A rental firm supplies contractors and farms with a folding six-rotor crop-spraying drone (a hexacopter). Its units change hands every few days. They ride in vans, land on stubble, get hosed down, and are set up by people who have had an hour's training. Feet, propeller blades and arms get broken, so its depots must be able to replace them with hand tools. The firm already owns chargers for 12-cell packs. Its customers fly near houses, so rotor speed matters.

The maker expects to build 3,000 a year. It has a general workshop for machining, sheet metal, welding, printing and electronics, and regular suppliers of castings, forgings, extrusions, carbon parts, plastics, rubber, springs, coatings and standard hardware.

| Need | Target or limit |
|---|---|
| Liquid load | 16 L |
| Loaded hover | 0.2 h, at 4,200 W and 2,600 rpm |
| Supply | 12-cell battery, 44.4 V |
| Spray rate | up to 2 L/min |
| Mass with battery, tank empty | at most 27 kg, for two people to lift |
| Folded size | at most 1,250 x 1,100 x 650 mm |
| Free height under the machine, landing gear apart | at least 60 mm |
| Landing with a full tank | 3 g |
| One rotor stopped, full tank | the others still carry it down |
| Transport | arms stay put when the van brakes at 0.8 g |
| Environment | IP64, 0 to 45 °C, farm chemicals, sun |
| Making ready | one person, no tools, 5 minutes |
| Factory cost | about 2,400 euros without battery |

**Design reasoning**

**What the load asks of each rotor**

The machine comes to about 25 kg with battery: 24.0 kg of pieces by their volumes, and an estimated 1 kg of leads, hoses and electronic components. With 16 kg of liquid that is 41 kg, or 402 N: 67 N a rotor in a hover.

If one rotor stops, the controller idles the opposite one, and four carry 402 / 4 = 101 N each. That case sizes the motor.

A landing at 3 g puts 41 x 9.81 x 3 / 4 = 302 N on each of four feet.

**Propeller and motor**

Hover power goes roughly as one over the diameter. A 762 mm propeller needs about 4,740 W in all; 610 mm would need 4,740 x 762 / 610 = 5,920 W, and about 4,230 rpm for the same lift. So it is 762 mm. On a circle of 814 mm radius, neighbouring rotors also stand 814 mm apart, which leaves 52 mm between tips.

| Per rotor | Lift | Torque |
|---|---|---|
| Hover, 2,710 rpm | 67 N | 2.5 N m |
| One rotor out | 101 N | 3.74 N m |
| Full speed, 4,000 rpm | 147 N | 5.4 N m |
| Motor | | 3.8 rated, 5.8 peak |

The motor is a direct-drive outrunner of 100 rpm/V, with no gears to wear. Two 6901 bearings, 20 mm apart, carry the shaft; 147 N is a tenth of their static rating. Their lip seals shut the tower. The windings stay open, so that they drain and cool.

**Getting 1.7 m into a van**

Rigid arms would span about 1,740 mm, so they must fold.

| Way to fold | Result |
|---|---|
| Downward, on level pins | Lift would press the hinge against its stop, but with the arms at 481 mm, a 433 mm outer arm and its lamp reach 489 mm down, into the ground |
| Sideways, into a ring | Lift runs parallel to the pin and can't fold the arm |

I choose the ring. The pins stand 381 mm out, and each arm swings 112.5 degrees to lie by its neighbour. The folded rotors end 497 mm from the centre. A sprung clip on each inner arm holds the neighbouring arm's tube. I estimate its hold at 30 N against the 14 N of a braking van.

**A lock that spares the pin**

Full lift bends the hinge with 147 x 0.433 = 64 N m. With a side latch, the 39.6 mm high knuckle would pass this to the 6 mm pin as about 1.6 kN at each end, and wear there would show as a drooping rotor. Instead, each hinge half carries part of one 46.5 mm thread, and a sleeve screws over both. A 20 degree cone wedges them together. The price is seven turns an arm.

**Arms: aluminium, for the cost**

The outer tube is 35 x 1.2 mm. Where it leaves the hinge, 147 N x 365 mm on 1,041 mm³ gives 52 MPa. Carbon tubes of the same size, inner and outer, would save about 0.12 kg an arm, 0.7 kg in all. That isn't costed yet, but works against the cost aim, so both tubes are 6061.

The inner tube is 40 mm across flats with round corners, so it can't turn in its seats. Two seats, 52 mm apart, clamp it between the main plates. The outer one takes 147 x 718 / 52 = 2.0 kN.

**Tank low, battery between**

A tank dropped through the body would need an opening of about 250 mm square. The arm seats would move outside it, and the plates would have to grow. I hang the tank under the body, on two rails clamped to the legs. The battery lies on top of the tank and slides out to the rear after two straps and four plugs.

The legs are 18 x 1.5 mm tubes leaning 19 degrees. At 3 g the sideways share bends them with 302 x sin 19° x 425 mm = 42 N m, or 141 MPa. 6061 would yield near 6 g, 7075 near 11 g; a machine that lands on two feet first doubles the load on them, so I take 7075. The bottom plate is 7075 too. At 3 mm it would see an estimated 255 MPa and bend near 6 g on four feet, and so near 3 g on two. It is 4 mm thick, which leaves 255 x (3 / 4)² = 143 MPa, so it holds about as long as the legs.

**Spray without a boom**

Four nozzles hang under the side and rear rotors, whose downwash carries the drops. A boom would be one more thing to fold and bend. Each nozzle gives 0.59 L/min at 3 bar, 2.4 L/min together; the pump is rated 5 L/min.

**Pieces and processes at 3,000 a year**

| Pieces | Material | Process | What it asks |
|---|---|---|---|
| Canopy, lower shell, antenna mounts | ASA | injection moulding | draft, even walls |
| Main plates | 7075 | laser cutting | flat parts |
| Battery plate, tank rails | 5052 | laser cutting; plate bent | slots for the tank's scatter |
| Deck, avionics carrier | phenolic laminate | routing | round corners |
| Arm seats, pods, bells, leg sockets, tank clamps | A380 | die casting | draft; working bores finished afterwards |
| Arm tubes, skids; legs | 6061; 7075 | sawing, drilling | constant section |
| Hinges, sleeves, clips, skid tees, blades | PA6-GF30 | injection moulding | cored thick places |
| Hubs and caps; nozzle rods, spacers | 6061 | milling; turning | |
| Motor shafts | stainless 303 | turning | |
| Hinge pins, blade bolts | stainless 304 | cold heading | plain steps |
| Tank | HDPE | rotational moulding | 1% scatter; blind bosses for inserts |
| Necks; caps and strainer | HDPE; PP | injection moulding | threads turned |
| Lenses | PC | injection moulding | |
| Rings, bushes, feet; blade holders | EPDM; foam | press moulding | |
| Circuit boards | FR4 | etching, soldering, varnish | |

Bought: frameless motors (stator and magnet ring), battery, avionics, pump, meter, nozzles, bearings, fuses, plugs and screws.

**Current, leads and water**

4,740 W / 44.4 V = 107 A, shared by two pairs of 8 AWG leads. The flight controller holds the total to 300 A. The battery's fuse must pass that, and a shorted arm lead could burn behind it. So each arm has its own 80 A fuse on the distribution board, above the 60 A that its speed controller may draw. Each arm has two 12 AWG leads and a signal lead, which run inside the tubes and bend through the open hinge. Rubber bushes at both ends of this run keep spray out. The speed controllers press through thermal pads on finned pod covers. Suction hose is 12 mm; 8 mm hoses run under the arms to the nozzles.

**Putting it together, and mending it**

Seats and inner arms go on the bottom plate first, then lower shell, legs, skids and the fitted tank. Finished outer arms are pinned on, and their leads drawn in and plugged. Avionics, top plate, deck and canopy follow; the battery comes last.

A blade comes off with one bolt, and feet pull off. A whole outer arm means opening the body from above to reach its plug, so that is depot work. Hand tools do: screws, plugs and cable ties hold inner and outer arms.

**Verdicts**

| Target | Verdict |
|---|---|
| 16 L | Met, by calculation: nearly 17 L of room inside, and still over 16 L if a tank comes out 1% small, which takes 3% off its volume |
| 0.2 h, 4,200 W, 2,600 rpm | Missed, by calculation: about 4,740 W at 2,710 rpm, for 0.18 h on 840 of the battery's 977 Wh |
| 44.4 V, 12 cells | Met |
| 2 L/min | To be tested; 2.4 L/min on the nozzles' rating |
| 27 kg | Met: 24.0 + 1 = 25 kg; the estimated 1 kg could triple |
| Folded size | Met: 1,094 x 990 x 569 mm, over lenses and blade holders |
| 60 mm free height | Met: about 74 mm, under a hose |
| 3 g landing | To be tested; by calculation the legs and the bottom plate hold, on two feet too |
| One rotor out | Lift met: 101 N of 147 N. Torque is barely under the rated 3.8 N m, so the motors' heat at 45 °C is to be tested, as is control |
| 0.8 g braking | To be tested |
| IP64, 0 to 45 °C, farm chemicals, sun | To be tested, with spray solvents on the EPDM, PC and ASA too, and sunlight on all plastics |
| 5 minutes | To be tested |
| Cost | Not costed, which must be done before release; aluminium tubes and one arm design used six times serve it |

Weak spots, of which all but the last stay open and must be settled before release:

- **Mass.** At 21.8 kg, or 37.8 kg with a full tank, a hover would take the 4,200 W allowed. At 41 kg it takes about 4,200 x (41 / 37.8)^1.5 = 4,740 W at about 2,710 rpm, for 840 / 4,740 = 0.18 h, and misses the target. The parts must be weighed, and it must be worked out where 25 - 21.8 = 3.2 kg can come out; otherwise the buyer must accept these figures. The model has no such cut yet.
- **Set-up.** Six sleeves of seven turns, six holders and six straps take time, and the arms must open in order. If a newly trained person needs over 5 minutes, the sleeves must get a steeper thread with fewer turns.
- **One rotor out.** Yaw and tilt about one axis are then coupled, so the machine can't hold its heading. Such a descent must be simulated, then flown; if it fails, the controller or the rotors' directions must change.
- **Electrics.** A blown arm fuse means a new distribution board, and an arm lead shorted on a full battery must show before release that the fuse breaks the current. The only hard stop is at the battery, which nobody can safely reach past turning blades. So no machine leaves the works until the radio's disarm switch has stopped all six of its rotors. The speed controllers must also prove that they stop by themselves when the flight controller hangs.
- **Hard landings.** The legs and the bottom plate bend near 11 g on four feet, and so near 5 g on two.

design.py (build123d, millimetres) builds the pieces and their assembly, and ends with product, the parts list, where each made piece names the folder of its shop programs. Its other words: bodies: what moves as one, the first standing still; joins: how the copies of a body hold; joints: a tree, each at 0 in the pose drawn; stops: copies that meet at the end of a range; cables: drawn only; order: each copy with the way it comes from, and how far; show: about six seconds of the product at work; limbs: a latch, tab or flap that bends as part of its piece; carries: the load of its use; yearly: how many are made in a year; spec: the ratings, loads, sizes and flows of such a product; drives: what moves each axis; tools: tool points with their payload; balances: it walks, flies, swims or balances. Part 1 of 4:

FILE: design.py
"""Folding six-rotor agricultural spraying drone, 16 L, as it stands folded for transport. The nose points to +y."""

import functools
import math

from build123d import *


ARMS = 6
ARM_STEP = 360 / ARMS
ARM_Z = 481
MOTOR_X = 814
PIN_X, PIN_Y = 381, 26
FOLD = 112.5
DRAFT = 1
CAST_DRAFT, CAST_STOCK = 2, 0.4
CLEAR = {3: 3.4, 4: 4.5, 5: 5.5}
BOLT_FIT = 3.2  # an M3 bolt that works in shear
GRIP = 0.975  # a rubber piece's bore over the tube that it grips
PITCH = {3: 0.5, 4: 0.7, 5: 0.8, 8: 1.25}
UP, DOWN = (Align.CENTER, Align.CENTER, Align.MIN), (Align.CENTER, Align.CENTER, Align.MAX)


def turned(x, y, angle):
    a = math.radians(angle)
    return x * math.cos(a) - y * math.sin(a), x * math.sin(a) + y * math.cos(a)


def corners(x, y):
    return [(x, y), (-x, y), (-x, -y), (x, -y)]


def both_sides(half):
    return [*half, *[(-x, y) for x, y in reversed(half) if x]]


# Shells; heights count from the arms' axes
SHELL_R = 165
SHELL_PLAN = both_sides([turned(SHELL_R, -43, -ARM_STEP), turned(SHELL_R, 33, -ARM_STEP), (133, -63), (SHELL_R, -33), (SHELL_R, 33),
                         (133, 63), turned(SHELL_R, -33, ARM_STEP), turned(SHELL_R, 43, ARM_STEP), (0, 177)])
SHELL_WALL, SHELL_DRAFT, SHELL_CORNER = 2.4, 2, 8
LIP_H, LIP_PLAY = 3, 0.2
SEAM_SEAL, SEAM_ROOM = (1, 1.5), 1  # a sponge cord on the lip, squeezed by a third
DOME_Z, DOME_R = 64, 440
SPINE = [(-172, 44, 39, 34), (-120, 52, 56, 50), (-60, 58, 68, 62), (0, 60, 72, 66), (60, 57, 69, 62), (120, 51, 58, 51), (180, 43, 41, 32)]  # y, half width, edge, middle
REAR_RIB = [(-172, 72, 6), (-125, 89, 7), (-75, 103, 8), (-25, 115, 7), (25, 122, -3)]  # y, half width, height over the dome
FRONT_RIB = [(15, 92, -3), (65, 92, 5), (115, 90, 8), (165, 86, 7)]
BELLY_Z, CHINE_Z, CHINE_IN = -43, -32, 15
ARM_HOLE_D = 50
CANOPY_SCREW_Z, CANOPY_SCREW_HOLE, CANOPY_SCREW_PILOT = 6, 2.6, 1.7
CANOPY_SCREWS = [(1, 0.5), (5, 0.5), (7, 0.3), (8, 0.7), (10, 0.5), (14, 0.5), (16, 0.5)]  # side of the plan, share of its length
TOP_SCREWS = [(36.5, 16), (40.5, 20), (40.5, 20)] * 2  # over each arm: height of the head's seat, length
SHELL_BOSSES = corners(28, 122)
LEAD_X, LEAD_Y, LEAD_WAY, LEAD_SLOPE = 126, 9, (22, 32, 5), 45  # the battery leads' way through the floor
HARNESS_XY, HARNESS_WAY = (0, 115), (34, 10, 4)
HARNESS_LANES = [(0, 4), *both_sides([(4.5, 2.5), (8, 2.5), (12, 2)])]  # x and diameter
BREATHER_XY, BREATHER_HOLE, BREATHER_D, BREATHER_T = (0, -115), 12, 20, 0.3  # lets the outside pressure reach the barometer
CAMERA_XY = (56, 118)
ANTENNA_LEAD, ANTENNA_HOLE, ANTENNA_CABLE = (155.5, 41.5, -8), 10, 3  # the hole passes the lead's plug

# Plates and arm seats
PLATE_T, BOTTOM_T, PLATE_IN, TOP_NOSE, BOTTOM_NOSE = 3, 4, 10, (27, 135), (20, 146)  # the bottom plate takes the landings
SEAT_W, SEAT_H, SEAT_T, SEAT_BORE, SEAT_LEAD_IN = 60, 46, 8, 40.15, 0.8
SEAT_X = (96, 148)
SEAT_SCREW_Y, SPARE_HOLE_Y, SEAT_THREAD = 25, 18.5, 10
SEAT_BOSS_D, SEAT_BOSS_H = 6, 2.5  # pilots the top plate and holds the root screw or the canopy's top screw
SLIT_Z, SLIT_W = 10, 2
PLATE_Z, BOTTOM_Z = SEAT_H / 2 + PLATE_T, SEAT_H / 2 + BOTTOM_T
WELL = both_sides([(27, -75), (54, -60), (68, -38), (80, -29), (80, 29), (68, 38), (54, 60), (27, 75)])
POSTS = [*corners(75, 46)]
DECK_T = 2
BOARD_AF, BOARD_T = 104, 1.6
BOARD_HOLES = [turned(51, 0, a) for a in (30, 150, 210, 330)]
BOARD_LIFT, CARRIER_LIFT, PILLAR_STUD = 8, 13, 5
BOARD_Z = BOARD_LIFT - SEAT_H / 2
CARRIER_Z = BOARD_Z + BOARD_T + CARRIER_LIFT
SOCKET_R, SOCKET_PIN, PLUG_R, PLUG_L = 38, 3.6, 52, 16  # the XT60 sockets' solder pins and mating faces
SMALL_SOCKET_R, SMALL_SOCKET_PIN = 43, 2.5  # XT30
FUSE_X, ARM_FUSE = 28, (11, 7.5, 4.5, 0.5)  # between the battery's pads and each arm's socket
XT60, XT30, PLUG_GRIP = (15.5, 8.2), (10.2, 5.2), 0.04
ARM_PLUG_Z = BOARD_Z + BOARD_T + XT60[1] / 2
BATTERY_PADS, BATTERY_HOLE, LEAD_D = corners(8, LEAD_Y), 5.5, 6.5  # for 8 AWG leads

# Arms; the hinge pieces count x from the pin
INNER_W, INNER_R, INNER_WALL, INNER_RIB = 40, 15, 1.5, 3
INNER_FROM, INNER_TO = 89, 373
TUBE_RIB = [(-1, -4), (-1, 4), (-INNER_RIB, 2.5), (-INNER_RIB, -2.5)]
ROOT_BUSH_L, ROOT_SIGNAL = 5, (0, 8)
OUTER_D, OUTER_WALL = 35, 1.2
OUTER_FROM, OUTER_TO = 380, 765
CUFF_FROM, CUFF_WALL, CUFF_COLLAR = -75, 2.6, (4, 0.8)  # the collar's length and height
BOND_PLAY, BOND_MOUTH = 0.06, 1.2  # a bonded tube's play between the lands of its seat, and at the seat's mouth
CUFF_SCREWS = [(-62, 0), (-32, 0), (-66, 90), (-30, 90), (-66, -90), (-30, -90)]  # x, angle from the top
BLOCK_FROM, BLOCK_TO, BLOCK_H = -10, 11, 52
EAR_BACK, EAR_Y = -22, 35
FORK, FORK_FROM, CLIP_FORK_Y = 39.6, -4.6, -23.5
WAY = (30, 34, 14)  # for the cables: width, height, corner
BARREL_D, BARREL_FROM, BARREL_TO = 39.4, -4, 68
RIVET_X, RIVET_D, RIVET_HEAD, RIVET_Y = (27, 45), 3.3, 6.2, 21.2  # two blind rivets, sunk under the thread, stand the rotor's axis upright and back the bond
TROUGH_TO, TROUGH_NOSE, TROUGH_THREAD_TO, PAD_TO, TROUGH_LIP = 50, 3, 42, 62, 6
THREAD_D, THREAD_CORE, THREAD_LEAD, THREAD_FROM = 46.5, 43.5, 6, 12
THREAD_PLAY, THREAD_TIP = 0.5, 2.4
CONE_R, CONE_SLOPE = 24.5, math.tan(math.radians(20))  # the sleeve's mouth leads the trough in, then wedges both halves together
PIN_D, PIN_HOLE = 6, 6.1
KNUCKLE_R = 6
SLEEVE_D, SLEEVE_L, SLEEVE_FLUTES, SLEEVE_TURNS = 54, 59, 30, 7
SLEEVE_RELIEF, SLEEVE_DEPTH, SLEEVE_COLLAR = (41, 50.5), BARREL_TO - THREAD_FROM + 0.6, (56, 4)
SLEEVE_X = PIN_X + THREAD_FROM + SLEEVE_TURNS * THREAD_LEAD
CLIP_X, CLIP_Y, CLIP_T, CLIP_BOSS, CLIP_HUB_R = 4, -32, 16, 1.5, 5.2
CLIP_ANGLE = FOLD - ARM_STEP - 90
CLIP_MOUTH, CLIP_JAW, JAW_ROOT, JAW_Y = 31, 3, 25, 15  # holds about 30 N at a strain of 0.8%; a folded arm pulls 14 N when its van brakes at 0.8 g
CLIP_REACH = turned(PIN_X, PIN_Y, -ARM_STEP - CLIP_ANGLE)[0] + PIN_Y - turned(PIN_X + CLIP_X, CLIP_Y, -CLIP_ANGLE)[0]
ANTENNA_X, ANTENNA_D, ANTENNA_RIB, MOUNT_T = 196, 51, 12, 4

# Motor pods; x and z count from the rotor's axis and the tube's
POD_R, POD_H, POD_WALL = 46, 21, 2.5
NECK_TO, NECK_R, NECK_GAP, LUG_H, LUG_W = -92, 20, 0.5, 7, 54
LOCK_SCREW_X, LOCK_BOSS = -72, 22  # keeps the pod from turning on its tube
NECK_SCREWS = [(x, y) for x in (-60, -83) for y in (-23, 23)]
COVER_R = 39.6
COVER_SCREWS = [turned(COVER_R, 0, 45 + 90 * i) for i in range(4)]
LAMP_TO, LAMP_W, LAMP_H = 54, 42, 22
GATE_PAD = 14  # a flat on the drum
FLOOR_Z = -12
ESC_D, ESC_Z = 83, -9
FET_X, PHASE_Y, HEAT_PAD, HEAT_GAP = (-21, 0), (-15, 0, 15), (13, 42, 1.5), 1.2  # the pads are squeezed by a fifth
ESC_SUPPLY, ESC_PHASES, ESC_SIGNAL = [(-32, 5), (-32, -5)], [(-10, y + 1.5) for y in PHASE_Y], (28, -15)
ESC_HOLES = [(0, 34), (0, -34), (-37.5, 0)]  # round both rows of transistors
BUSH_L, BUSH_FLANGE, BUSH_SLIT, SUPPLY_Z, SIGNAL_WAY = 10, 2, 0.3, 8, (-9, 3)  # where the leads enter the pod
NECK_SEAT = OUTER_TO + BUSH_FLANGE - MOTOR_X
BUSH_X = NECK_SEAT - BUSH_L
POD_SEAL_T, SCREW_PAD_D = 1.5, 6.4  # pads round the cover's screws let the seal be squeezed by a third
SUPPLY_D, SIGNAL_D = 4, 2
PHASE_X, PHASE_HOLE, PHASE_D, PHASE_LANES = -30, 12, 2.6, (-3.2, 0, 3.2)
BULLET_D, BULLET_SOCKET, BULLET_PLUG = 4, (5.2, 8), (6, 6)  # the windings' plugs: diameters and heights
ROD_BOSS_Z, ROD_THREAD, COVER_THREAD, SHAFT_THREAD = -32, 13, 7, 11
TOWER_D, TOWER_TOP = 30, 49
SHAFT_D, BEARING_D, BEARING_W = 12, 24, 6  # bearing 6901 with two lip seals, which shut the tower
BEARING_Z = (20, 40)
GROOVE_D, GROOVE_W = 25.2, 1.3  # for a circlip DIN 472 24 x 1.2
STATOR_D, STATOR_Z, STATOR_H, SLOTS, POLES = 81, 25, 20, 36, 42
RING_D, RING_BORE, RING_Z, RING_TOP = 91.6, 87, 23, 49
BELL_TOP, BELL_HUB_Z, BELL_PAD_Z, BELL_VANES = 56, 46.5, 50.5, 12
VENT_W, VENT_H = 13, 2.5  # the fan's outlets in the bell's rim
PILOT_D, PILOT_H, SPIGOT_D = 16, 3, 87.1

# Propellers
HUB_SCREWS = corners(11, 11)
BOLT_HEAD, BOLT_KEY, BOLT_SOCKET, RUN_OUT = 4, 4, 2.5, 0.9
BOLT_Y, BOLT_BORE, BOLT_D, BOLT_HOLE = 35, 8, 7.94, 8.1  # the shoulder stands in H7 bores of hub and cap
BOLT_SEAT, WAVE_D, WAVE_H, WAVE_ROOM, WAVE_PLAY = 2.2, 16, 0.5, 0.3, 0.6  # depth of the shoulder in the hub; a one-wave spring washer, 1.3 high when free and 30 N as fitted, and its recess in the cap
HUB_T, HUB_BLOCK, HUB_CAP_T, HUB_RIB_H = 9, 15, 3, 2
ROOT_T, ROOT_R, EYE_BUSH_D, WASHER_T = 12, 13, 14, 0.5
SHANK_GROOVES, SHANK_GROOVE_W, SHANK_GROOVE_R = (-6.5, 0, 6.5), 2.2, 10.7  # cores from below, which start in the bush's lee and run with the pull
SHANK_GROOVE_FLOOR = [(0, 2), (24, 0), (44, -3), (62, -11)]  # from the bolt, height
HUB_H = HUB_T + ROOT_T + 2 * WASHER_T + WAVE_H - WAVE_ROOM
BLADE_Z = BELL_TOP + HUB_T + WASHER_T + ROOT_T / 2
TOE_IN = 1.6
# A propeller lifts 62 N at 2600 rpm with 2.3 N m, and 147 N at 4000 rpm with 5.4 N m
BLADE = [(5, 10.2, 10.2, 0, 11.4), (14, 11.5, 11.5, 1, 10.2), (24, 15, 15, 4, 7.6), (38, 19, 22, 10, 6.2), (55, 22, 33, 15, 5.4), (75, 24, 42, 17, 5), (103, 24, 43, 16, 4.6), (140, 23, 38, 13.5, 4.1),
         (185, 22, 31, 11.5, 3.6), (230, 20, 25, 10, 3), (275, 17, 20, 8.5, 2.5), (315, 15, 16, 7.5, 2.1), (336, 13, 13, 7, 1.9), (346, 8, 12, 7, 1.6)]  # from the bolt, ahead, behind, pitch angle, thickness
BLADE_EDGE, WING_T, CAMBER = 0.9, 5.4, 0.055
TIP_FROM, TIP_R = 325, 40  # the tip curls down
HOLDER_X, HOLDER_L, HOLDER_W, HOLDER_H = 591, 157, 47, 35
HOLDER_SLOT, HOLDER_TILT, HOLDER_WEB, HOLDER_DISH = (48, 3), 10, 11, (2.5, 110)  # each slit is narrower than the cambered blade
HOLDER_Y, HOLDER_Z = 3, BLADE_Z - 1.5  # toward the trailing edges
STRAP_X, STRAP_W, STRAP_T = 532, 15, 1.2

# Landing gear; lengths along a leg count down from the bottom plate
LEG_X, LEG_Y, LEG_LEAN = 114, 65, 19
LEG_D, LEG_WALL, LEG_BORE = 18, 1.5, 18.25
SKID_D, SKID_WALL, SKID_L, FOOT_D = 20, 1.5, 444, 28
LEG_RUN = (ARM_Z - BOTTOM_Z - FOOT_D / 2) / math.cos(math.radians(LEG_LEAN))
SKID_X = LEG_X + LEG_RUN * math.sin(math.radians(LEG_LEAN))
LEG_FROM, LEG_L = 10, 443
LEG_SOCKET_D, LEG_SOCKET_L, FLUTE_L, FLANGE_T = 25, 40, 22, 6
FLANGE_HOLES = [(-9, 16), (-9, -16), (-24, 12), (-24, -12)]
LEG_BOLT = 21  # from each end
TEE_L, TEE_H, TEE_R, TEE_LUG, TEE_CHEEK, BOLT_FACE = 44, 44, 12.2, 21, 4.5, 14
SKID_SLEEVE_L, FOOT_CAP_L = 44, 20
CLAMP_AT, CLAMP_H, CLAMP_TAB, CLAMP_TAB_H, CLAMP_SCREW, CLAMP_LUG, CLAMP_BORE = 214, 26, 30, 14, 15, 5.5, 18.03
CLAMP_SCREW_Z = (-6, -20)
RAIL_T, RAIL_L = 3, 180
WHIP_AT, WHIP_X, WHIP_BASE, WHIP_L = 60, -15.5, 14, 135  # a radio antenna on each front leg

# Tank, battery and spray gear
TANK_TOP, TANK_BOTTOM, TANK_WALL, TANK_EDGE = 345, 140, 3, 9
INSERT_D, INSERT_L, INSERT_THREAD = 8, 11, 9  # its knurl is 8.4 across
INSERT_HOLE, INSERT_DEPTH = 7.9, 12  # blind, moulded on pins; the inserts are heat-set in them instead of moulded in
TRAY_SLOT, TANK_SLOT = (9, 6), (7.5, CLEAR[5])  # what is screwed to the tank has slots, since the tank's sizes scatter by 1%
FILLER_Y, FILLER_Z, FILLER_TILT, FILLER_D, FILLER_H = 210, 346, 18, 120, 24
SUMP_Y, SUMP_D, SUMP_H, SUMP_SKIRT = 120, 44, 22, 19
NECK_WALL, NECK_STEP, NECK_FLANGE, NECK_PITCH, NECK_RELIEF = 4.5, 2, 2.5, 3, 5
FILLER_MOUTH, SUMP_MOUTH = FILLER_D - 2 * NECK_WALL, SUMP_D - 2 * NECK_WALL
SUMP_BOSS, G14, G14_PITCH = 16, 13.16, 1.337
FILTER_D, FILTER_L, FILTER_STUD = 26, 34, 7
CAP_RIB_H, VALVE_D = 1, 12
TRAY_T, TRAY_LIFT, FENCE_W, FENCE_H = 2, 2, 110, 18  # the fence stops the battery 12 short of the camera
TRAY_Z = TANK_TOP + TRAY_LIFT
TRAY_SCREWS = [(x, y) for y in (-96, 76) for x in (97, -97)]  # beside the battery's way
BATTERY, BATTERY_Y = (174, 212, 80), -10  # a flat pack of two 6S pouch stacks of 206 x 85 x 66 side by side, with its board on top
FENCE_Y = BATTERY_Y + BATTERY[1] / 2
PLUS_D, PLUS_POST, MINUS_D, MINUS_POST, PLUG_DEPTH, PLUG_Z, BATTERY_PLUG_L = 10, 2, 13, 8, 12, 26, 36  # neither plug enters the other's socket
BATTERY_STRAP_Y, BATTERY_STRAP_W = (-45, 55), 25
PUMP_Y = 20
PUMP_FEET = corners(33, 22)
METER_Y, METER_SHARE, METER_FEET = 14, 0.45, [(0, -17), (0, 17)]  # on the left slope of the floor, at that share of its width
RADAR_Y, RADAR_FEET = 182, [(-31, 0), (31, 0)]  # ahead of all plumbing, with a free cone of 45 degrees
TETHER_Z, TETHER_W, TETHER_T = 304, 18, 2
NOZZLE_ARMS, HOSE_D, TIE_X = (0, 3, 4, 5), 8, (228, 640)
ROD_D, ROD_L, ROD_STUD, ROD_RELIEF, JAM_NUT_H = 14, 38, 11, 2.5, 4
NOZZLE_STUD, NOZZLE_Z = 16, ROD_BOSS_Z - ROD_L - JAM_NUT_H - PITCH[8]  # one free turn lets the inlet face its hose before the nut locks it


# ---------------------------------------------------------------- body

def shell_plan(inset=0.0, z=0.0):
    with BuildSketch(Plane.XY.offset(z)) as plan:
        Polygon(*SHELL_PLAN, align=None)
        if inset:
            offset(amount=-inset, kind=Kind.INTERSECTION)
        fillet(plan.vertices(), SHELL_CORNER)
    return plan.sketch


def canopy_screw_planes():
    """On the shells' outside at the seam, facing out."""
    planes = []
    for side, share in CANOPY_SCREWS:
        a, b = Vector(SHELL_PLAN[side]), Vector(SHELL_PLAN[(side + 1) % len(SHELL_PLAN)])
        planes.append(Plane(a + (b - a) * share, x_dir=b - a, z_dir=(b - a).cross(Vector(0, 0, 1))))
    return planes


def canopy_screw_places():
    return [plane.location * Rot(-SHELL_DRAFT, 0, 0) * Pos(0, CANOPY_SCREW_Z, 0) for plane in canopy_screw_planes()]


def dome_z(x, y):
    return DOME_Z - DOME_R + math.sqrt(DOME_R ** 2 - x * x - y * y)


def arm_openings():
    with BuildPart() as openings:
        with PolarLocations(SHELL_R - 3, ARMS):
            Cylinder(ARM_HOLE_D / 2, 12, rotation=(0, 90, 0))
    return openings.part


@functools.cache
def canopy_body(wall=0.0):
    """The dome with its spine and ribs; with a wall, the room under them."""
    ribs = [[(y, w, dome_z(w, y) + lift, dome_z(0, y) - 2) for y, w, lift in rows] for rows in (REAR_RIB, FRONT_RIB)]
    with BuildPart() as body:
        extrude(shell_plan(wall), DOME_Z + 10, taper=SHELL_DRAFT)
        with Locations((0, 0, DOME_Z - DOME_R)):
            Sphere(DOME_R - wall, rotation=(90, 0, 0), mode=Mode.INTERSECT)
        fillet(body.faces().filter_by(GeomType.SPHERE).edges(), 4.5 - wall)
        for rows, inset in ((ribs[0], 6), (ribs[1], 5.5), (SPINE, 1.5)):
            with BuildPart():
                for y, w, edge, middle in rows:
                    w, edge, middle = w - 0.3 * wall, edge - 1.05 * wall, middle - 1.05 * wall
                    with BuildSketch(Plane.XZ.offset(-y)):
                        with BuildLine():
                            Polyline((w, edge), (w + 20, edge - 18), (w + 20, 4), (-w - 20, 4), (-w - 20, edge - 18), (-w, edge))
                            (Polyline if rows is SPINE else ThreePointArc)((-w, edge), (0, middle), (w, edge))
                        make_face()
                loft()
                extrude(shell_plan(wall + inset), DOME_Z + 10, taper=SHELL_DRAFT, mode=Mode.INTERSECT)
    return body.part


def make_canopy(raw=False):
    """Here and below, raw gives the piece as it leaves its mould."""
    with BuildPart() as canopy:
        add(canopy_body())
        add(canopy_body(SHELL_WALL), mode=Mode.SUBTRACT)
        for k, (z, _) in enumerate(TOP_SCREWS):  # bosses that stand on the top plate
            with Locations((*turned(SEAT_X[1], 0, k * ARM_STEP), z)):
                Cone(4, 4.4, z - PLATE_Z, align=DOWN)
                Cone(4.4, 4.3, 2, align=UP)
                Cone(2, CLEAR[3] / 2, z - PLATE_Z, align=DOWN, mode=Mode.SUBTRACT)
                Cone(3.1, 3.6, 10, align=UP, mode=Mode.SUBTRACT)
        extrude(shell_plan((SHELL_WALL - LIP_PLAY) / 2), LIP_H + SEAM_ROOM, taper=SHELL_DRAFT, mode=Mode.SUBTRACT)
        add(arm_openings(), mode=Mode.SUBTRACT)
        if not raw:
            with Locations(*canopy_screw_places()):
                Hole(CANOPY_SCREW_HOLE / 2, 4)
    return canopy.part


@functools.cache
def belly_body(wall=0.0):
    lean = -CHINE_Z * math.tan(math.radians(SHELL_DRAFT))
    with BuildPart() as body:
        loft([shell_plan(wall), shell_plan(wall + lean, CHINE_Z + wall / 2), shell_plan(CHINE_IN + wall / 3, BELLY_Z + wall)], ruled=True)
    return body.part


def leg_windows(wall=0.0):
    with BuildPart() as windows:
        with BuildSketch(Plane.XY.offset(BELLY_Z - 1)):
            with Locations(*corners(LEG_X + 3, LEG_Y)):
                RectangleRounded(72 + 2 * wall, 47 + 2 * wall, 6 + wall)
        extrude(amount=-BOTTOM_Z - BELLY_Z + 2 + wall, taper=3)
    return windows.part


def make_lower_shell(raw=False):
    with BuildPart() as shell:
        add(belly_body())
        add(belly_body(SHELL_WALL), mode=Mode.SUBTRACT)
        with BuildPart():  # wells round the legs, sealed to the bottom plate by 0.2 of silicone
            add(leg_windows(2))
            add(belly_body(SHELL_WALL / 2), mode=Mode.INTERSECT)
            with BuildSketch(Plane.XY.offset(-BOTTOM_Z - LIP_PLAY)):
                add(plate_outline(BOTTOM_NOSE))
                offset(amount=2 * LIP_PLAY)
            extrude(amount=2 * PLATE_T, taper=-3, mode=Mode.SUBTRACT)
        with BuildPart():  # lip inside the canopy's rim
            extrude(shell_plan((SHELL_WALL + LIP_PLAY) / 2), LIP_H, taper=SHELL_DRAFT)
            extrude(shell_plan(SHELL_WALL), LIP_H, mode=Mode.SUBTRACT)
        for plane in canopy_screw_planes():  # lugs for the canopy's screws
            for z, outer, inner, width in ((CHINE_Z - 2.5, 6, 8.6, 5.1), (CHINE_Z + 2, 2, 8.5, 5.1), (LIP_H - 0.5, 2, 8.1, 4.5), (LIP_H, 2.6, 8.1, 4.5), (CANOPY_SCREW_Z + 3, 2.8, 8, 4.4)):
                with BuildSketch(Plane(plane.origin + Vector(0, 0, z), x_dir=plane.x_dir, z_dir=(0, 0, 1))):
                    with Locations((0, outer)):
                        Rectangle(width, inner - outer, align=(Align.CENTER, Align.MIN))
            loft(ruled=True)
        with BuildSketch(Plane.XY.offset(BELLY_Z + 1)):
            with Locations(*SHELL_BOSSES):
                Circle(3.4)
        extrude(amount=-BOTTOM_Z - BELLY_Z - 1, taper=DRAFT)
        with Locations(*[(x, y, -BOTTOM_Z) for x, y in SHELL_BOSSES]):
            Hole(1.15, 12)
        add(arm_openings(), mode=Mode.SUBTRACT)
        add(leg_windows(), mode=Mode.SUBTRACT)
        with BuildSketch(Plane.XY.offset(BELLY_Z)):  # ways for the battery leads and the harness, holes for the breather and the camera
            with Locations((LEAD_X, 0), (-LEAD_X, 0)):
                RectangleRounded(*LEAD_WAY)
            with Locations(HARNESS_XY):
                RectangleRounded(*HARNESS_WAY)
            with Locations(BREATHER_XY):
                Circle(BREATHER_HOLE / 2)
            with Locations(CAMERA_XY), GridLocations(16, 1, 2, 1):
                Circle(CLEAR[3] / 2)
        extrude(amount=SHELL_WALL, mode=Mode.SUBTRACT)
        if not raw:
            with Locations(*antenna_lead_places()):
                Hole(ANTENNA_HOLE / 2, 5)
            with Locations(*canopy_screw_places()):
                Hole(CANOPY_SCREW_PILOT / 2, 10)
    return shell.part


def antenna_lead_places():
    x, y, z = ANTENNA_LEAD
    return [Plane((side * x, y, z), z_dir=(side, 1, 0)).location for side in (1, -1)]


def seat_screw_points(aside=SEAT_SCREW_Y):
    return [turned(x, y, k * ARM_STEP) for k in range(ARMS) for x in SEAT_X for y in (-aside, aside)]


def flange_screw_points():
    return [(x + math.copysign(1, x) * u, y + v) for x, y in corners(LEG_X, LEG_Y) for u, v in FLANGE_HOLES]


def plate_outline(nose):
    r = SHELL_R - PLATE_IN
    quarter = [(r, 33), (122, 58), turned(r, -33, ARM_STEP), turned(r, 35, ARM_STEP), nose]
    with BuildSketch() as outline:
        Polygon(*both_sides([*[(x, -y) for x, y in reversed(quarter)], *quarter]), align=None)
        fillet(outline.vertices(), 6)
    return outline.sketch


def make_top_plate():
    with BuildPart() as plate:
        extrude(plate_outline(TOP_NOSE), PLATE_T)
        with BuildSketch() as well:
            Polygon(*WELL, align=None)
            fillet(well.vertices(), 6)
            with Locations(*seat_screw_points()):
                Circle(CLEAR[4] / 2)
            with PolarLocations(SEAT_X[0] + 10, ARMS):
                Circle(CLEAR[4] / 2)
            for x in SEAT_X:
                with PolarLocations(x, ARMS):
                    Circle(SEAT_BOSS_D / 2 + 0.25)
            with Locations(*SHELL_BOSSES):  # a driver reaches the lower shell's screws through these
                Circle(SEAT_BOSS_D / 2 + 0.25)
            with Locations(*POSTS, *seat_screw_points(SPARE_HOLE_Y), *corners(101, 62), *corners(118, 54), *corners(111, 76)):
                Circle(CLEAR[3] / 2)
        extrude(amount=PLATE_T, mode=Mode.SUBTRACT)
    return plate.part


def make_bottom_plate():
    with BuildPart() as plate:
        extrude(plate_outline(BOTTOM_NOSE), BOTTOM_T)
        with BuildSketch():
            with Locations(*seat_screw_points(), *flange_screw_points()):
                Circle(CLEAR[4] / 2)
            with Locations(*POSTS, *BOARD_HOLES, *SHELL_BOSSES):
                Circle(CLEAR[3] / 2)
            with Locations(HARNESS_XY):
                SlotOverall(*HARNESS_WAY[:2])
            RectangleRounded(64, 36, 8)  # the battery leads come up to the board here
        extrude(amount=BOTTOM_T, mode=Mode.SUBTRACT)
    return plate.part


def make_deck():
    with BuildPart() as deck:
        with BuildSketch() as outline:
            Polygon(*both_sides([(28, -78), (56, -62), (80, -51), (82, -30), (82, 30), (80, 51), (56, 62), (28, 78)]), align=None)
            fillet(outline.vertices(), 4)
            with Locations(*corners(38, 12), *corners(38, 26), *corners(24, 48)):
                SlotOverall(26, 7, mode=Mode.SUBTRACT)
            with Locations(*POSTS):
                Circle(CLEAR[3] / 2, mode=Mode.SUBTRACT)
        extrude(amount=DECK_T)
    return deck.part


def make_carrier():
    with BuildPart() as carrier:
        with BuildSketch() as outline:
            Polygon(*both_sides([(28, -64), (50, -30), (50, 30), (28, 64)]), align=None)
            fillet(outline.vertices(), 6)
            with Locations(*BOARD_HOLES):
                Circle(CLEAR[3] / 2, mode=Mode.SUBTRACT)
        extrude(amount=DECK_T)
    return carrier.part


def make_distribution_board():
    with BuildPart() as board:
        with BuildSketch():
            RegularPolygon(BOARD_AF / 2, ARMS, major_radius=False, rotation=30)
            with Locations(*BOARD_HOLES):
                Circle(1.6, mode=Mode.SUBTRACT)
            with Locations(*BATTERY_PADS):
                Circle(BATTERY_HOLE / 2, mode=Mode.SUBTRACT)
            with PolarLocations(SOCKET_R, ARMS), GridLocations(1, 2 * SOCKET_PIN, 1, 2):
                Circle(1.35, mode=Mode.SUBTRACT)
            with Locations(*corners(SMALL_SOCKET_PIN, SMALL_SOCKET_R)):
                Circle(0.85, mode=Mode.SUBTRACT)
        extrude(amount=BOARD_T)
    return board.part


def make_arm_seat(raw=False):
    with BuildPart() as seat:
        with BuildSketch(Plane.YZ):
            RectangleRounded(SEAT_W, SEAT_H, 1.5)
            RectangleRounded(SEAT_BORE - 2 * CAST_STOCK, SEAT_BORE - 2 * CAST_STOCK, INNER_R - CAST_STOCK, mode=Mode.SUBTRACT)
            with Locations((SEAT_SCREW_Y, SLIT_Z)):
                Rectangle(20, SLIT_W, mode=Mode.SUBTRACT)
        extrude(amount=SEAT_T / 2, both=True, taper=DRAFT)
        with Locations((0, 0, SEAT_H / 2 - 1)):
            Cylinder(SEAT_BOSS_D / 2, SEAT_BOSS_H + 1, align=UP)
        for side in (1, -1):  # lead-ins
            with BuildSketch(Plane.YZ.offset(side * SEAT_T / 2)):
                RectangleRounded(SEAT_BORE + SEAT_LEAD_IN, SEAT_BORE + SEAT_LEAD_IN, INNER_R + SEAT_LEAD_IN / 2)
            extrude(amount=-side * 2, taper=25, mode=Mode.SUBTRACT)
        if not raw:
            with BuildSketch(Plane.YZ):
                RectangleRounded(SEAT_BORE, SEAT_BORE, INNER_R)
            extrude(amount=SEAT_T, both=True, mode=Mode.SUBTRACT)
            with Locations((0, -SEAT_SCREW_Y, SEAT_H / 2), (0, -SEAT_SCREW_Y, -SEAT_H / 2), (0, SEAT_SCREW_Y, -SEAT_H / 2)):
                Hole(2, SEAT_THREAD)
            with Locations((0, 0, SEAT_H / 2)):
                Hole(1.5, 5)
            with Locations((0, SEAT_SCREW_Y, SEAT_H / 2)):
                CounterBoreHole(2, CLEAR[4] / 2, SEAT_H / 2 - SLIT_Z, SEAT_H / 2 - SLIT_Z + SLIT_W / 2 + SEAT_THREAD)
    return seat.part


def make_root_ring():
    with BuildPart() as ring:
        Cylinder(29, 4, align=UP)
        fillet(ring.edges().sort_by(Axis.Z)[-1], 2.5)
        Cylinder(ARM_HOLE_D / 2, 5, align=DOWN)
        with BuildSketch():
            RectangleRounded(GRIP * INNER_W, GRIP * INNER_W, GRIP * INNER_R)
        extrude(amount=5, both=True, mode=Mode.SUBTRACT)
    return ring.part


def bush_lanes(supply_z, signal):
    """Each lead is laid in through a slit, which the tube presses shut."""
    with BuildSketch() as lanes:
        for (u, v), d in (*[((y, supply_z), SUPPLY_D) for _, y in ESC_SUPPLY], (signal, SIGNAL_D)):
            with Locations(Pos(u, v) * Rot(0, 0, math.degrees(math.atan2(v, u)))):
                Circle(GRIP * d / 2)
                Rectangle(INNER_W / 2, BUSH_SLIT, align=(Align.MIN, Align.CENTER))
    return lanes.sketch


def make_root_bush():  # keeps what enters at the hinge out of the body
    width = (INNER_W - 2 * INNER_WALL) / GRIP
    with BuildPart() as bush:
        with BuildSketch():
            RectangleRounded(width, width, (INNER_R - INNER_WALL) / GRIP)
        extrude(amount=ROOT_BUSH_L)
        chamfer(bush.edges().group_by(Axis.Z)[-1], 1)
        with BuildSketch():
            with PolarLocations(INNER_W / 2 / GRIP, 3, angular_range=270):
                Polygon(*TUBE_RIB, align=None)
        extrude(amount=ROOT_BUSH_L, mode=Mode.SUBTRACT)
        with BuildSketch():  # the flange stops on the tube's end
            RectangleRounded(INNER_W, INNER_W, INNER_R)
        extrude(amount=-BUSH_FLANGE)
        extrude(bush_lanes(ARM_PLUG_Z, ROOT_SIGNAL), ROOT_BUSH_L, both=True, mode=Mode.SUBTRACT)
    return bush.part


# ---------------------------------------------------------------- arms

def cuff_screw_places(radius):
    return [Rot(angle, 0, 0) * Pos(x, 0, radius) for x, angle in CUFF_SCREWS]


def rivet_places():
    return [Pos(x, RIVET_Y) * Rot(-90, 0, 0) for x in RIVET_X]


def make_inner_tube():
    with BuildPart() as tube:
        with BuildSketch(Plane.YZ):
            RectangleRounded(INNER_W, INNER_W, INNER_R)
            RectangleRounded(INNER_W - 2 * INNER_WALL, INNER_W - 2 * INNER_WALL, INNER_R - INNER_WALL, mode=Mode.SUBTRACT)
            with PolarLocations(INNER_W / 2, 3, angular_range=270):  # ribs give the cuff's screws a diameter of thread
                Polygon(*TUBE_RIB, align=None)
        extrude(amount=INNER_TO - INNER_FROM)
        with Locations((PIN_X - INNER_FROM, 0, 0)), Locations(*cuff_screw_places(INNER_W / 2)):
            Hole(1.5, 3)
        with Locations((SEAT_X[0] - INNER_FROM, 0, INNER_W / 2)):  # the root screw sets the arm's reach and keeps it in
            Hole(BOLT_FIT / 2, INNER_RIB + 1)
    return tube.part


def make_outer_tube():
    with BuildPart() as tube:
        with BuildSketch(Plane.YZ):
            Circle(OUTER_D / 2)
            Circle(OUTER_D / 2 - OUTER_WALL, mode=Mode.SUBTRACT)
        extrude(amount=OUTER_TO - OUTER_FROM)
        with Locations((MOTOR_X + LOCK_SCREW_X - OUTER_FROM, 0, -OUTER_D / 2)):
            Hole(BOLT_FIT / 2, 3)
        with Locations((PIN_X - OUTER_FROM, 0, 0)), Locations(*rivet_places()):
            Hole(RIVET_D / 2, 7)
    return tube.part


@functools.cache
def thread_groove(tip_r, open_r, tip):
    """One right-hand turn about Z of a groove with 60 degrees between its flanks."""
    wide = tip + 2 * abs(open_r - tip_r) * math.tan(math.radians(30))
    with BuildPart() as groove:
        with BuildLine():
            Helix(THREAD_LEAD, THREAD_LEAD, tip_r)
        with BuildSketch(Plane.XZ):
            Polygon((tip_r, -tip / 2), (open_r, -wide / 2), (open_r, wide / 2), (tip_r, tip / 2), align=None)
        sweep(is_frenet=True)
    return groove.part


def threaded_stub(to):
    """The lock's thread and cone along X, of which each hinge half carries its share."""
    groove = thread_groove(THREAD_CORE / 2, THREAD_D / 2 + 0.3, 2.2)
    with BuildPart() as stub:
        with BuildSketch(Plane.YZ.offset(BLOCK_TO)):
            Circle(THREAD_D / 2)
        extrude(amount=to - BLOCK_TO)
        for x in range(THREAD_FROM - 2 * THREAD_LEAD, to + THREAD_LEAD, THREAD_LEAD):
            with Locations(Plane.YZ.offset(x + THREAD_LEAD / 4).location * Rot(0, 0, 90)):
                add(groove, mode=Mode.SUBTRACT)
        foot, tip = CONE_R + (THREAD_FROM - BLOCK_TO) * CONE_SLOPE, THREAD_CORE / 2 - 0.2
        with Locations(Plane.YZ.offset(BLOCK_TO)):
            Cone(foot, tip, (foot - tip) / CONE_SLOPE, align=UP)
    return stub.part


def fork_room():
    """Where the outer hinge swings in: a trough that opens toward +y."""
    near, far = [(y, FORK / 2 + y * math.tan(math.radians(0.5))) for y in (18, 80)]
    with BuildPart() as room:
        with BuildSketch(Plane.YZ.offset(FORK_FROM)):
            with BuildLine():
                ThreePointArc((0, FORK / 2), (-FORK / 2, 0), (0, -FORK / 2))
                Polyline((0, -FORK / 2), (far[0], -far[1]), far, (0, FORK / 2))
            make_face()
        extrude(amount=TROUGH_TO + 10)
        with BuildSketch(Plane.YZ.offset(FORK_FROM)):
            Polygon((near[0], -near[1]), (far[0], -far[1]), far, near, align=None)
        extrude(amount=BLOCK_FROM - FORK_FROM)
    return room.part


def clip_room():
    with BuildPart() as room:
        with BuildSketch(Plane.XZ.offset(50 - CLIP_FORK_Y)):
            Rectangle(40, FORK + 1)
        extrude(amount=-50, taper=0.5)
    return room.part


def make_inner_hinge(raw=False):
    cuff, seat = INNER_W + 2 * CUFF_WALL, INNER_TO - PIN_X
    with BuildPart() as hinge:
        add(threaded_stub(TROUGH_THREAD_TO))
        with BuildSketch(Plane.YZ.offset(TROUGH_THREAD_TO)):
            Circle(THREAD_CORE / 2 - 0.1)
        extrude(amount=TROUGH_TO - TROUGH_NOSE - TROUGH_THREAD_TO)
        extrude(hinge.faces().sort_by(Axis.X)[-1], TROUGH_NOSE, taper=15)
        split(bisect_by=Plane.XZ.offset(-TROUGH_LIP))
        with BuildSketch() as block:
            Polygon((BLOCK_TO + 0.4, CLIP_Y - 7), (BLOCK_TO + 0.4, EAR_Y), (EAR_BACK, EAR_Y), (EAR_BACK, 14), (BLOCK_FROM, -4), (BLOCK_FROM, -22), (CLIP_X - 6, CLIP_Y - 7), align=None)
            fillet(block.vertices().filter_by(lambda v: abs(v.Y) > 30), 5)
        extrude(amount=BLOCK_H / 2, both=True, taper=0.6)
        with BuildSketch(Plane.YZ.offset(CUFF_FROM)) as cuff_section:
            RectangleRounded(cuff, cuff, INNER_R + CUFF_WALL)
        extrude(amount=BLOCK_FROM + 3 - CUFF_FROM)
        with BuildSketch(Plane.YZ.offset(CUFF_FROM)):  # collar at the mouth
            RectangleRounded(cuff + 2 * CUFF_COLLAR[1], cuff + 2 * CUFF_COLLAR[1], INNER_R + CUFF_WALL + CUFF_COLLAR[1])
        extrude(amount=CUFF_COLLAR[0])
        with BuildSketch(Plane.XY.offset(cuff / 2 - 1)):  # round badge between the top screws
            with Locations(((CUFF_SCREWS[0][0] + CUFF_SCREWS[1][0]) / 2, 0)):
                Circle(7)
        extrude(amount=1.8, taper=10)
        add(fork_room(), mode=Mode.SUBTRACT)
        with BuildPart(mode=Mode.SUBTRACT):  # the tube's seat: four lands without draft bear on its flats, and the drafted corners hold the epoxy
            with BuildSketch(Plane.YZ.offset(CUFF_FROM)) as mouth:
                RectangleRounded(INNER_W + BOND_MOUTH, INNER_W + BOND_MOUTH, INNER_R + BOND_MOUTH / 2)
            extrude(amount=seat - CUFF_FROM, taper=0.5)
            with BuildSketch(Plane.YZ.offset(CUFF_FROM)):
                with PolarLocations((INNER_W + BOND_PLAY) / 2, 4):
                    Rectangle(2, 7, align=(Align.MIN, Align.CENTER))
            extrude(amount=seat - CUFF_FROM, mode=Mode.SUBTRACT)
            extrude(mouth.sketch, 3, taper=15)
        with BuildSketch(Plane.YZ.offset(seat)):  # cable way
            RectangleRounded(*WAY)
        extrude(amount=BARREL_FROM - seat, taper=DRAFT, mode=Mode.SUBTRACT)
        add(clip_room(), mode=Mode.SUBTRACT)
        with BuildPart(mode=Mode.PRIVATE) as slot:  # in the back wall
            with BuildSketch():
                Rectangle(2.8, 18)
            extrude(amount=21, taper=1.2)
        with BuildPart(mode=Mode.SUBTRACT):
            with Locations(Plane.XZ.offset(-EAR_Y)), Locations(((EAR_BACK + BLOCK_FROM) / 2, 0)), GridLocations(4.8, 20.5, 2, 2):
                add(slot.part)
            extrude(cuff_section.sketch, -CUFF_FROM, mode=Mode.SUBTRACT)
        with BuildPart(mode=Mode.SUBTRACT):  # cored out between the trough and the clip's fork
            for side in (1, -1):
                with BuildSketch(Plane.XY.offset(side * BLOCK_H / 2)):
                    with Locations((0.7, -14.5)), GridLocations(9, 1, 2, 1):
                        Rectangle(7.4, 13)
                extrude(amount=-side * 20, taper=DRAFT)
            Cylinder(FORK / 2 + CUFF_WALL, 40, rotation=(0, 90, 0), mode=Mode.SUBTRACT)
        for side in (1, -1):  # ribbed pockets in the ears
            with BuildSketch(Plane.XY.offset(side * BLOCK_H / 2)):
                Polygon((-19, 32), (-19, 20), (-7, 25), (-7, 32), align=None)
                Polygon((-18, 17), (-13, 7), (-5, 19), (-7, 22), align=None)
                Polygon((-10, 5), (-2, 5), (-1, 18), (-2.5, 17), align=None)
                Polygon((1, 5), (8, 5), (8, 19), (2, 18), align=None)
                Polygon((-8, -6), (8, -6), (8, 3), (-10, 3), align=None)
            extrude(amount=-side * 3, mode=Mode.SUBTRACT)
            with BuildSketch(Plane.XY.offset(side * BLOCK_H / 2)):
                with Locations((CLIP_X, CLIP_Y)):
                    Circle(4)
            extrude(amount=side * CLIP_BOSS, taper=5)
        with Locations((0, PIN_Y, BLOCK_H / 2)):
            Hole(PIN_HOLE / 2 - 0.6 * raw)
        with Locations((CLIP_X, CLIP_Y, BLOCK_H / 2)):
            Hole(BOLT_FIT / 2)
        if not raw:
            with Locations(*cuff_screw_places(cuff / 2)):
                Hole(CLEAR[3] / 2, 4)
    return hinge.part


def make_outer_hinge(raw=False):
    with BuildPart() as barrel:  # its heel is eased to swing into the trough
        with BuildSketch(Plane.YZ) as section:
            Circle(BARREL_D / 2)
        extrude(amount=BARREL_TO)
        extrude(section.sketch, BARREL_FROM, taper=3)
    with BuildPart() as hinge:
        add(threaded_stub(PAD_TO))
        split(bisect_by=Plane.XZ.offset(-TROUGH_LIP), keep=Keep.BOTTOM)
        split(bisect_by=Plane.YZ.offset(THREAD_FROM))
        with BuildSketch():  # knuckle, with the finger that stops the fold
            with Locations((0, PIN_Y)):
                Circle(KNUCKLE_R)
            Polygon((BARREL_FROM + 0.4, 6), (BLOCK_TO, 6), (BLOCK_TO, PIN_Y + 6.3), (BLOCK_TO - 3, PIN_Y + 6.3), (BLOCK_TO - 4.5, PIN_Y + 2.5), (0, PIN_Y + 2.5), (BARREL_FROM + 0.4, PIN_Y), align=None)
        extrude(amount=FORK / 2, both=True, taper=0.5)
        for side in (1, -1):
            with BuildSketch(Plane.XY.offset(side * FORK / 2)):
                Polygon((-0.8, 3), (BLOCK_TO - 2.8, 3), (BLOCK_TO - 2.8, PIN_Y - 2), (5.5, PIN_Y - 2), (3, PIN_Y - 5.5), (-0.8, PIN_Y - 6), align=None)
            extrude(amount=-side * (FORK / 2 - 1.5), taper=0.5, mode=Mode.SUBTRACT)
        add(barrel.part)
        with BuildPart(mode=Mode.SUBTRACT):  # bonded seat of the tube, which six lands without draft centre
            with BuildSketch(Plane.YZ.offset(BARREL_TO)) as mouth:
                Circle((OUTER_D + BOND_MOUTH) / 2 + 0.05)
            extrude(amount=OUTER_FROM - PIN_X - BARREL_TO, taper=0.5)
            with BuildSketch(Plane.YZ.offset(BARREL_TO)):
                with PolarLocations((OUTER_D + BOND_PLAY) / 2, 6):
                    Rectangle(2, 4, align=(Align.MIN, Align.CENTER))
            extrude(amount=OUTER_FROM - PIN_X - BARREL_TO, mode=Mode.SUBTRACT)
            extrude(mouth.sketch, -3, taper=15)
        with BuildSketch(Plane.YZ):
            Circle(OUTER_D / 2 - OUTER_WALL)
        extrude(amount=BARREL_FROM, taper=DRAFT, mode=Mode.SUBTRACT)
        with BuildSketch():
            with Locations((0, PIN_Y)):
                Circle(PIN_HOLE / 2 - 0.6 * raw)
        extrude(amount=FORK / 2, both=True, taper=-DRAFT * raw, mode=Mode.SUBTRACT)
        if not raw:
            with Locations(*rivet_places()):
                CounterSinkHole(RIVET_D / 2, RIVET_HEAD / 2, 5, 118)
    return hinge.part


def sleeve_blank(bore):
    """The sleeve as moulded; bore lists (radius, z) from the mouth to the shoulder."""
    collar, band = SLEEVE_COLLAR
    with BuildPart() as sleeve:
        with BuildSketch(Plane.XZ):
            Polygon((collar / 2, 0), (collar / 2, band - 1), (SLEEVE_D / 2, band), (SLEEVE_D / 2 - 0.6, 45), (SLEEVE_D / 2 - 1.8, 51), (22.5, SLEEVE_L), (OUTER_D / 2 + 0.3, SLEEVE_L),
                    (OUTER_D / 2 + 0.15, SLEEVE_DEPTH), *reversed(bore), align=None)
        revolve(axis=Axis.Z)
        with BuildPart(mode=Mode.PRIVATE) as flute:
            for z, r, width in ((band + 1, SLEEVE_D / 2 - 1, 2), (52, SLEEVE_D / 2 - 1.6, 3)):
                with BuildSketch(Plane.XY.offset(z)):
                    with Locations((r, 0)):
                        Rectangle(3, width, align=(Align.MIN, Align.CENTER))
            loft()
        with PolarLocations(0, SLEEVE_FLUTES):
            add(flute.part, mode=Mode.SUBTRACT)
    return sleeve.part


SLEEVE_BACK = [(BARREL_D / 2 + 0.7, SLEEVE_RELIEF[1]), (BARREL_D / 2 + 0.6, SLEEVE_DEPTH)]
CONE_L = (CONE_R - (THREAD_CORE + THREAD_PLAY) / 2) / CONE_SLOPE


def make_lock_sleeve():
    minor, major = (THREAD_CORE + THREAD_PLAY) / 2, (THREAD_D + THREAD_PLAY) / 2
    blank = sleeve_blank([(CONE_R, 0), (minor, CONE_L), (minor, SLEEVE_RELIEF[0]), (major + 0.1, SLEEVE_RELIEF[0]), (major + 0.1, SLEEVE_RELIEF[1]), *SLEEVE_BACK])
    groove = thread_groove(major, minor - 0.3, THREAD_TIP)
    with BuildPart() as sleeve:
        add(blank)
        for turn in range(-2, 7):
            with Locations((0, 0, (turn + 0.5) * THREAD_LEAD)):
                add(groove, mode=Mode.SUBTRACT)
    return sleeve.part


def make_arm_clip():
    """Lies flat: x from the pivot to the tube, y along the pivot. Each jaw stands on a leaf beside the ribbed stem."""
    r, leaf = OUTER_D / 2 + 0.05, CLIP_REACH - JAW_ROOT
    with BuildPart() as clip:
        with BuildSketch() as outline:
            Rectangle(CLIP_REACH - 4, 2 * (JAW_Y + CLIP_JAW), align=(Align.MIN, Align.CENTER))
            with Locations((CLIP_REACH, 0)):
                Circle(r + CLIP_JAW)
                Polygon((4, -19), (20, -23), (20, 23), (4, 19), align=None)
                Circle(r, mode=Mode.SUBTRACT)
                Polygon((0, -CLIP_MOUTH / 2), (9, -CLIP_MOUTH / 2), (22, -20.5), (22, 20.5), (9, CLIP_MOUTH / 2), (0, CLIP_MOUTH / 2), align=None, mode=Mode.SUBTRACT)
            with Locations((leaf - 1, 0)), GridLocations(1, 2 * JAW_Y - SLIT_W, 1, 2):
                SlotOverall(JAW_ROOT, SLIT_W, align=(Align.MIN, Align.CENTER), mode=Mode.SUBTRACT)
            fillet(outline.vertices().group_by(Axis.X)[-1], 0.9)
        extrude(amount=CLIP_T / 2, both=True, taper=DRAFT)
        Cylinder(CLIP_HUB_R, FORK, rotation=(90, 0, 0))
        for side in (1, -1):  # waffle
            with BuildSketch(Plane.XY.offset(side * CLIP_T / 2)):
                with Locations((19, 0)), GridLocations(7.4, 8.4, 4, 4):
                    Rectangle(5.8, 6.6)
                with Locations((39, 0)), GridLocations(1, 7.8, 1, 3):
                    Rectangle(8.4, 6.2)
            extrude(amount=-side * (CLIP_T - CLIP_JAW) / 2, taper=DRAFT, mode=Mode.SUBTRACT)
        Cylinder(BOLT_FIT / 2, FORK, rotation=(90, 0, 0), mode=Mode.SUBTRACT)
    return clip.part


def shoulder_bolt(d, shoulder, thread):
    """Socket head, plain shoulder, M5 end."""
    with BuildPart() as bolt:
        with BuildSketch(Plane.XZ):
            Polygon(*bolt_profile(d, shoulder, thread, 2.5), align=None)
        revolve(axis=Axis.Z)
        with BuildSketch(Plane.XY.offset(BOLT_HEAD)):
            RegularPolygon(BOLT_KEY / 2, 6, major_radius=False)
        extrude(amount=-BOLT_SOCKET, mode=Mode.SUBTRACT)
    return bolt.part


def bolt_profile(d, shoulder, thread, r):
    head = max(5, d / 2 + 1.5)
    return [(0, -shoulder - thread), (1.9, -shoulder - thread), (r, -shoulder - thread + r - 1.9), (r, -shoulder), (d / 2 - 0.3, -shoulder), (d / 2, 0.3 - shoulder), (d / 2, 0),
            (head, 0), (head, BOLT_HEAD - 0.6), (head - 0.6, BOLT_HEAD), (0, BOLT_HEAD)]


HINGE_PIN = (PIN_D, BLOCK_H - 1.5, 9)
BLADE_BOLT = (BOLT_D, HUB_CAP_T + HUB_H - HUB_T + BOLT_SEAT, 7.2)


def make_hinge_pin():
    return shoulder_bolt(*HINGE_PIN)


def make_blade_bolt():
    return shoulder_bolt(*BLADE_BOLT)


def make_antenna_mount():
    with BuildPart() as mount:
        with BuildSketch():
            Circle(ANTENNA_D / 2 - 1)
        extrude(amount=MOUNT_T, taper=3)
        for x in (-ANTENNA_RIB, ANTENNA_RIB):  # saddle ribs
            with BuildSketch():
                with Locations((x, 0)):
                    Rectangle(2.6, 36)
            extrude(amount=-7, taper=DRAFT)
        with BuildSketch(Plane.YZ):
            with Locations((0, -INNER_W / 2)):
                RectangleRounded(INNER_W, INNER_W, INNER_R)
        extrude(amount=ANTENNA_D, both=True, mode=Mode.SUBTRACT)
        with BuildSketch(Plane.XY.offset(MOUNT_T)):
            Circle(ANTENNA_D / 2 - 6)
        extrude(amount=-1.5, taper=3, mode=Mode.SUBTRACT)
    return mount.part


# ---------------------------------------------------------------- motor pods

def lamp_window(side):
    with BuildPart() as window:
        with BuildSketch():
            with Locations((LAMP_TO - 8, 0)):
                Rectangle(24, LAMP_W - 2 * POD_WALL)
        extrude(amount=side * (LAMP_H / 2 - POD_WALL), taper=3)
    return window.part

def pod_half(side, room):
    """Drum, lamp hood and half of the tube clamp, above (1) or below (-1) the tube's axis."""
    with BuildPart() as half:
        with BuildSketch(Plane.YZ.offset(NECK_TO)):
            Circle(NECK_R)
            split(bisect_by=Plane.XZ, keep=Keep.BOTTOM if side > 0 else Keep.TOP)
        extrude(amount=-NECK_TO - 30)
        with BuildSketch():
            Circle(POD_R)
        extrude(amount=side * (room + POD_WALL), taper=CAST_DRAFT)
        with BuildSketch():
            Rectangle(GATE_PAD, 2 * POD_R + 0.4)
        extrude(amount=side * 3, taper=CAST_DRAFT)
        with BuildSketch():
            with Locations((LAMP_TO - 12, 0)):
                RectangleRounded(24, LAMP_W, 2)
        extrude(amount=side * LAMP_H / 2, taper=CAST_DRAFT)
        with BuildSketch():
            with Locations(((NECK_SCREWS[0][0] + NECK_SCREWS[2][0]) / 2, 0)):
                RectangleRounded(32, LUG_W, 4)
        extrude(amount=side * LUG_H, taper=CAST_DRAFT)
        with BuildSketch() as chamber:
            Circle(POD_R - POD_WALL)
            with PolarLocations(COVER_R + 4, 4, 45):
                SlotOverall(16.4, 8.4, mode=Mode.SUBTRACT)
        extrude(amount=side * room, taper=CAST_DRAFT, mode=Mode.SUBTRACT)
        add(lamp_window(side), mode=Mode.SUBTRACT)
        with BuildSketch(Plane.YZ.offset(NECK_TO)):  # seat of the tube and of the bush's flange
            Circle(OUTER_D / 2)
        extrude(amount=NECK_SEAT - NECK_TO, mode=Mode.SUBTRACT)
        with BuildSketch():  # the gap that takes the seal and lets the clamp draw shut
            Circle(LUG_W - NECK_TO)
            with Locations(*COVER_SCREWS):
                Circle(SCREW_PAD_D / 2, mode=Mode.SUBTRACT)
        extrude(amount=side * NECK_GAP, mode=Mode.SUBTRACT)
        with BuildSketch(Plane.YZ.offset(NECK_TO)):  # cable way
            Circle(min(OUTER_D / 2 - OUTER_WALL, room - 0.5))
        extrude(amount=-NECK_TO - 36, mode=Mode.SUBTRACT)
    return half.part


def make_pod_base(raw=False):
    """With raw: as it leaves the die, with stock on the tower and no tapped holes."""
    lip, groove = BEARING_Z[0] - 2.5, BEARING_Z[1] + BEARING_W
    bore, seat = BEARING_D / 2, TOWER_D / 2
    if raw:
        tower = [(18, STATOR_Z + CAST_STOCK), (seat + 0.8, STATOR_Z + CAST_STOCK), (seat + 0.3, TOWER_TOP), (bore - 0.3, TOWER_TOP), (bore - 1, BEARING_Z[0] + CAST_STOCK), (10.5, BEARING_Z[0] + CAST_STOCK)]
    else:
        tower = [(18, STATOR_Z), (seat, STATOR_Z), (seat, TOWER_TOP - 0.5), (seat - 0.5, TOWER_TOP), (bore + 0.5, TOWER_TOP), (bore, TOWER_TOP - 0.5), (bore, groove + GROOVE_W),
                 (GROOVE_D / 2, groove + GROOVE_W), (GROOVE_D / 2, groove), (bore, groove), (bore, BEARING_Z[0]), (10.5, BEARING_Z[0])]
    with BuildPart() as base:
        add(pod_half(1, POD_H - POD_WALL))
        Cylinder(seat - 1, 2 * TOWER_TOP, mode=Mode.SUBTRACT)
        with BuildSketch(Plane.XZ):  # bearing tower
            Polygon((10.5, lip), (seat - 1, lip), (seat, POD_H - POD_WALL), (18.2, POD_H), *tower, align=None)
        revolve(axis=Axis.Z)
        with Locations((PHASE_X, 0, POD_H)):
            Hole(PHASE_HOLE / 2, 4)
        if not raw:
            with Locations(*COVER_SCREWS):
                Hole(1.5, COVER_THREAD)
            with Locations(*NECK_SCREWS):
                Hole(CLEAR[3] / 2)
    return base.part


def make_pod_cover(raw=False):
    under = FLOOR_Z - POD_WALL
    with BuildPart() as cover:
        add(pod_half(-1, -FLOOR_Z))
        with BuildSketch(Plane.XY.offset(-POD_H)):
            Circle(POD_R - POD_WALL - 0.5)
        extrude(amount=POD_H + under, taper=3, mode=Mode.SUBTRACT)
        with BuildSketch(Plane.XY.offset(under)):  # cooling fins under the speed controller
            for y in (-21, -14, -7, 0, 7, 14, 21):
                with Locations((0, y)):
                    SlotOverall(76 - abs(y) * 0.8, 2.4)
        extrude(amount=-POD_H - under, taper=3)
        with BuildSketch(Plane.XY.offset(under)):
            with Locations(*ESC_HOLES):
                Circle(3.8)
        extrude(amount=-POD_H - under, taper=3)
        with BuildSketch(Plane.XY.offset(under)):  # boss for the nozzle rod
            Circle(ROD_D / 2 + 0.6)
        extrude(amount=ROD_BOSS_Z - under, taper=CAST_DRAFT)
        with BuildSketch(Plane.XY.offset(1.5 - NECK_R)):
            with Locations((LOCK_SCREW_X, 0)):
                Circle(4)
        extrude(amount=NECK_R - 1.5 - LOCK_BOSS, taper=5)
        with BuildSketch(Plane.XY.offset(FLOOR_Z)):
            with Locations(*ESC_HOLES):
                Circle(3.2)
        extrude(amount=ESC_Z - FLOOR_Z, taper=5)
        with BuildSketch(Plane.XY.offset(FLOOR_Z)):  # lands under the transistors
            with Locations(*[(x, 0) for x in FET_X]):
                RectangleRounded(HEAT_PAD[0] + 1, HEAT_PAD[1] + 1, 3)
        extrude(amount=ESC_Z - HEAT_GAP - FLOOR_Z, taper=5)
        with Locations((0, 0, ROD_BOSS_Z)):
            if raw:
                Cone(3.1, 2.6, ROD_THREAD + 1, align=UP, mode=Mode.SUBTRACT)
            else:
                Hole(4, ROD_THREAD)
        if not raw:
            with Locations(*COVER_SCREWS):
                Hole(CLEAR[3] / 2, -under)
            with Locations(*NECK_SCREWS, (LOCK_SCREW_X, 0)):
                Hole(1.5)
            with Locations(*[(x, y, ESC_Z) for x, y in ESC_HOLES]):
                Hole(1.5, COVER_THREAD)
    return cover.part


def make_cable_bush():  # seals the tube's end in the pod and takes the pull off the controller's solder joints
    with BuildPart() as bush:
        Cylinder((OUTER_D / 2 - OUTER_WALL) / GRIP, BUSH_L, align=UP)
        chamfer(bush.edges().sort_by(Axis.Z)[0], 1)
        with Locations((0, 0, BUSH_L)):
            Cylinder(OUTER_D / 2 / GRIP, BUSH_FLANGE, align=DOWN)
        extrude(bush_lanes(SUPPLY_Z, SIGNAL_WAY), BUSH_L, mode=Mode.SUBTRACT)
    return bush.part


def make_lamp_lens():
    with BuildPart() as lens:
        with BuildSketch():
            RectangleRounded(LAMP_W - 2, LAMP_H - 1, 2)
        extrude(amount=2, taper=15)
        with BuildSketch():
            RectangleRounded(LAMP_W - 2 * POD_WALL - 1, LAMP_H - 2 * POD_WALL - 0.2, 2)
        extrude(amount=-3, taper=DRAFT)
        with BuildSketch(Plane.XY.offset(-3)):
            RectangleRounded(LAMP_W - 2 * POD_WALL - 4, LAMP_H - 2 * POD_WALL - 3.2, 1)
        extrude(amount=3, taper=DRAFT, mode=Mode.SUBTRACT)
    return lens.part


def make_speed_controller():
    with BuildPart() as board:
        with BuildSketch():
            Circle(ESC_D / 2)
            with Locations(*COVER_SCREWS):
                Circle(5.5, mode=Mode.SUBTRACT)
            with Locations(*ESC_HOLES):
                Circle(1.6, mode=Mode.SUBTRACT)
            with Locations(*ESC_SUPPLY, *ESC_PHASES):
                Circle(1.5, mode=Mode.SUBTRACT)
        extrude(amount=BOARD_T)
    return board.part


def bell_vents():
    """Air enters under the magnet ring, rises through the stator and leaves here, between the vanes."""
    with BuildPart() as vents:
        with BuildSketch(Plane.XY.offset(RING_TOP + VENT_H - BELL_TOP)):
            with PolarLocations(SPIGOT_D / 2, BELL_VANES, 180 / BELL_VANES):
                Rectangle(10, VENT_W)
        extrude(amount=-7, taper=-3)
    return vents.part
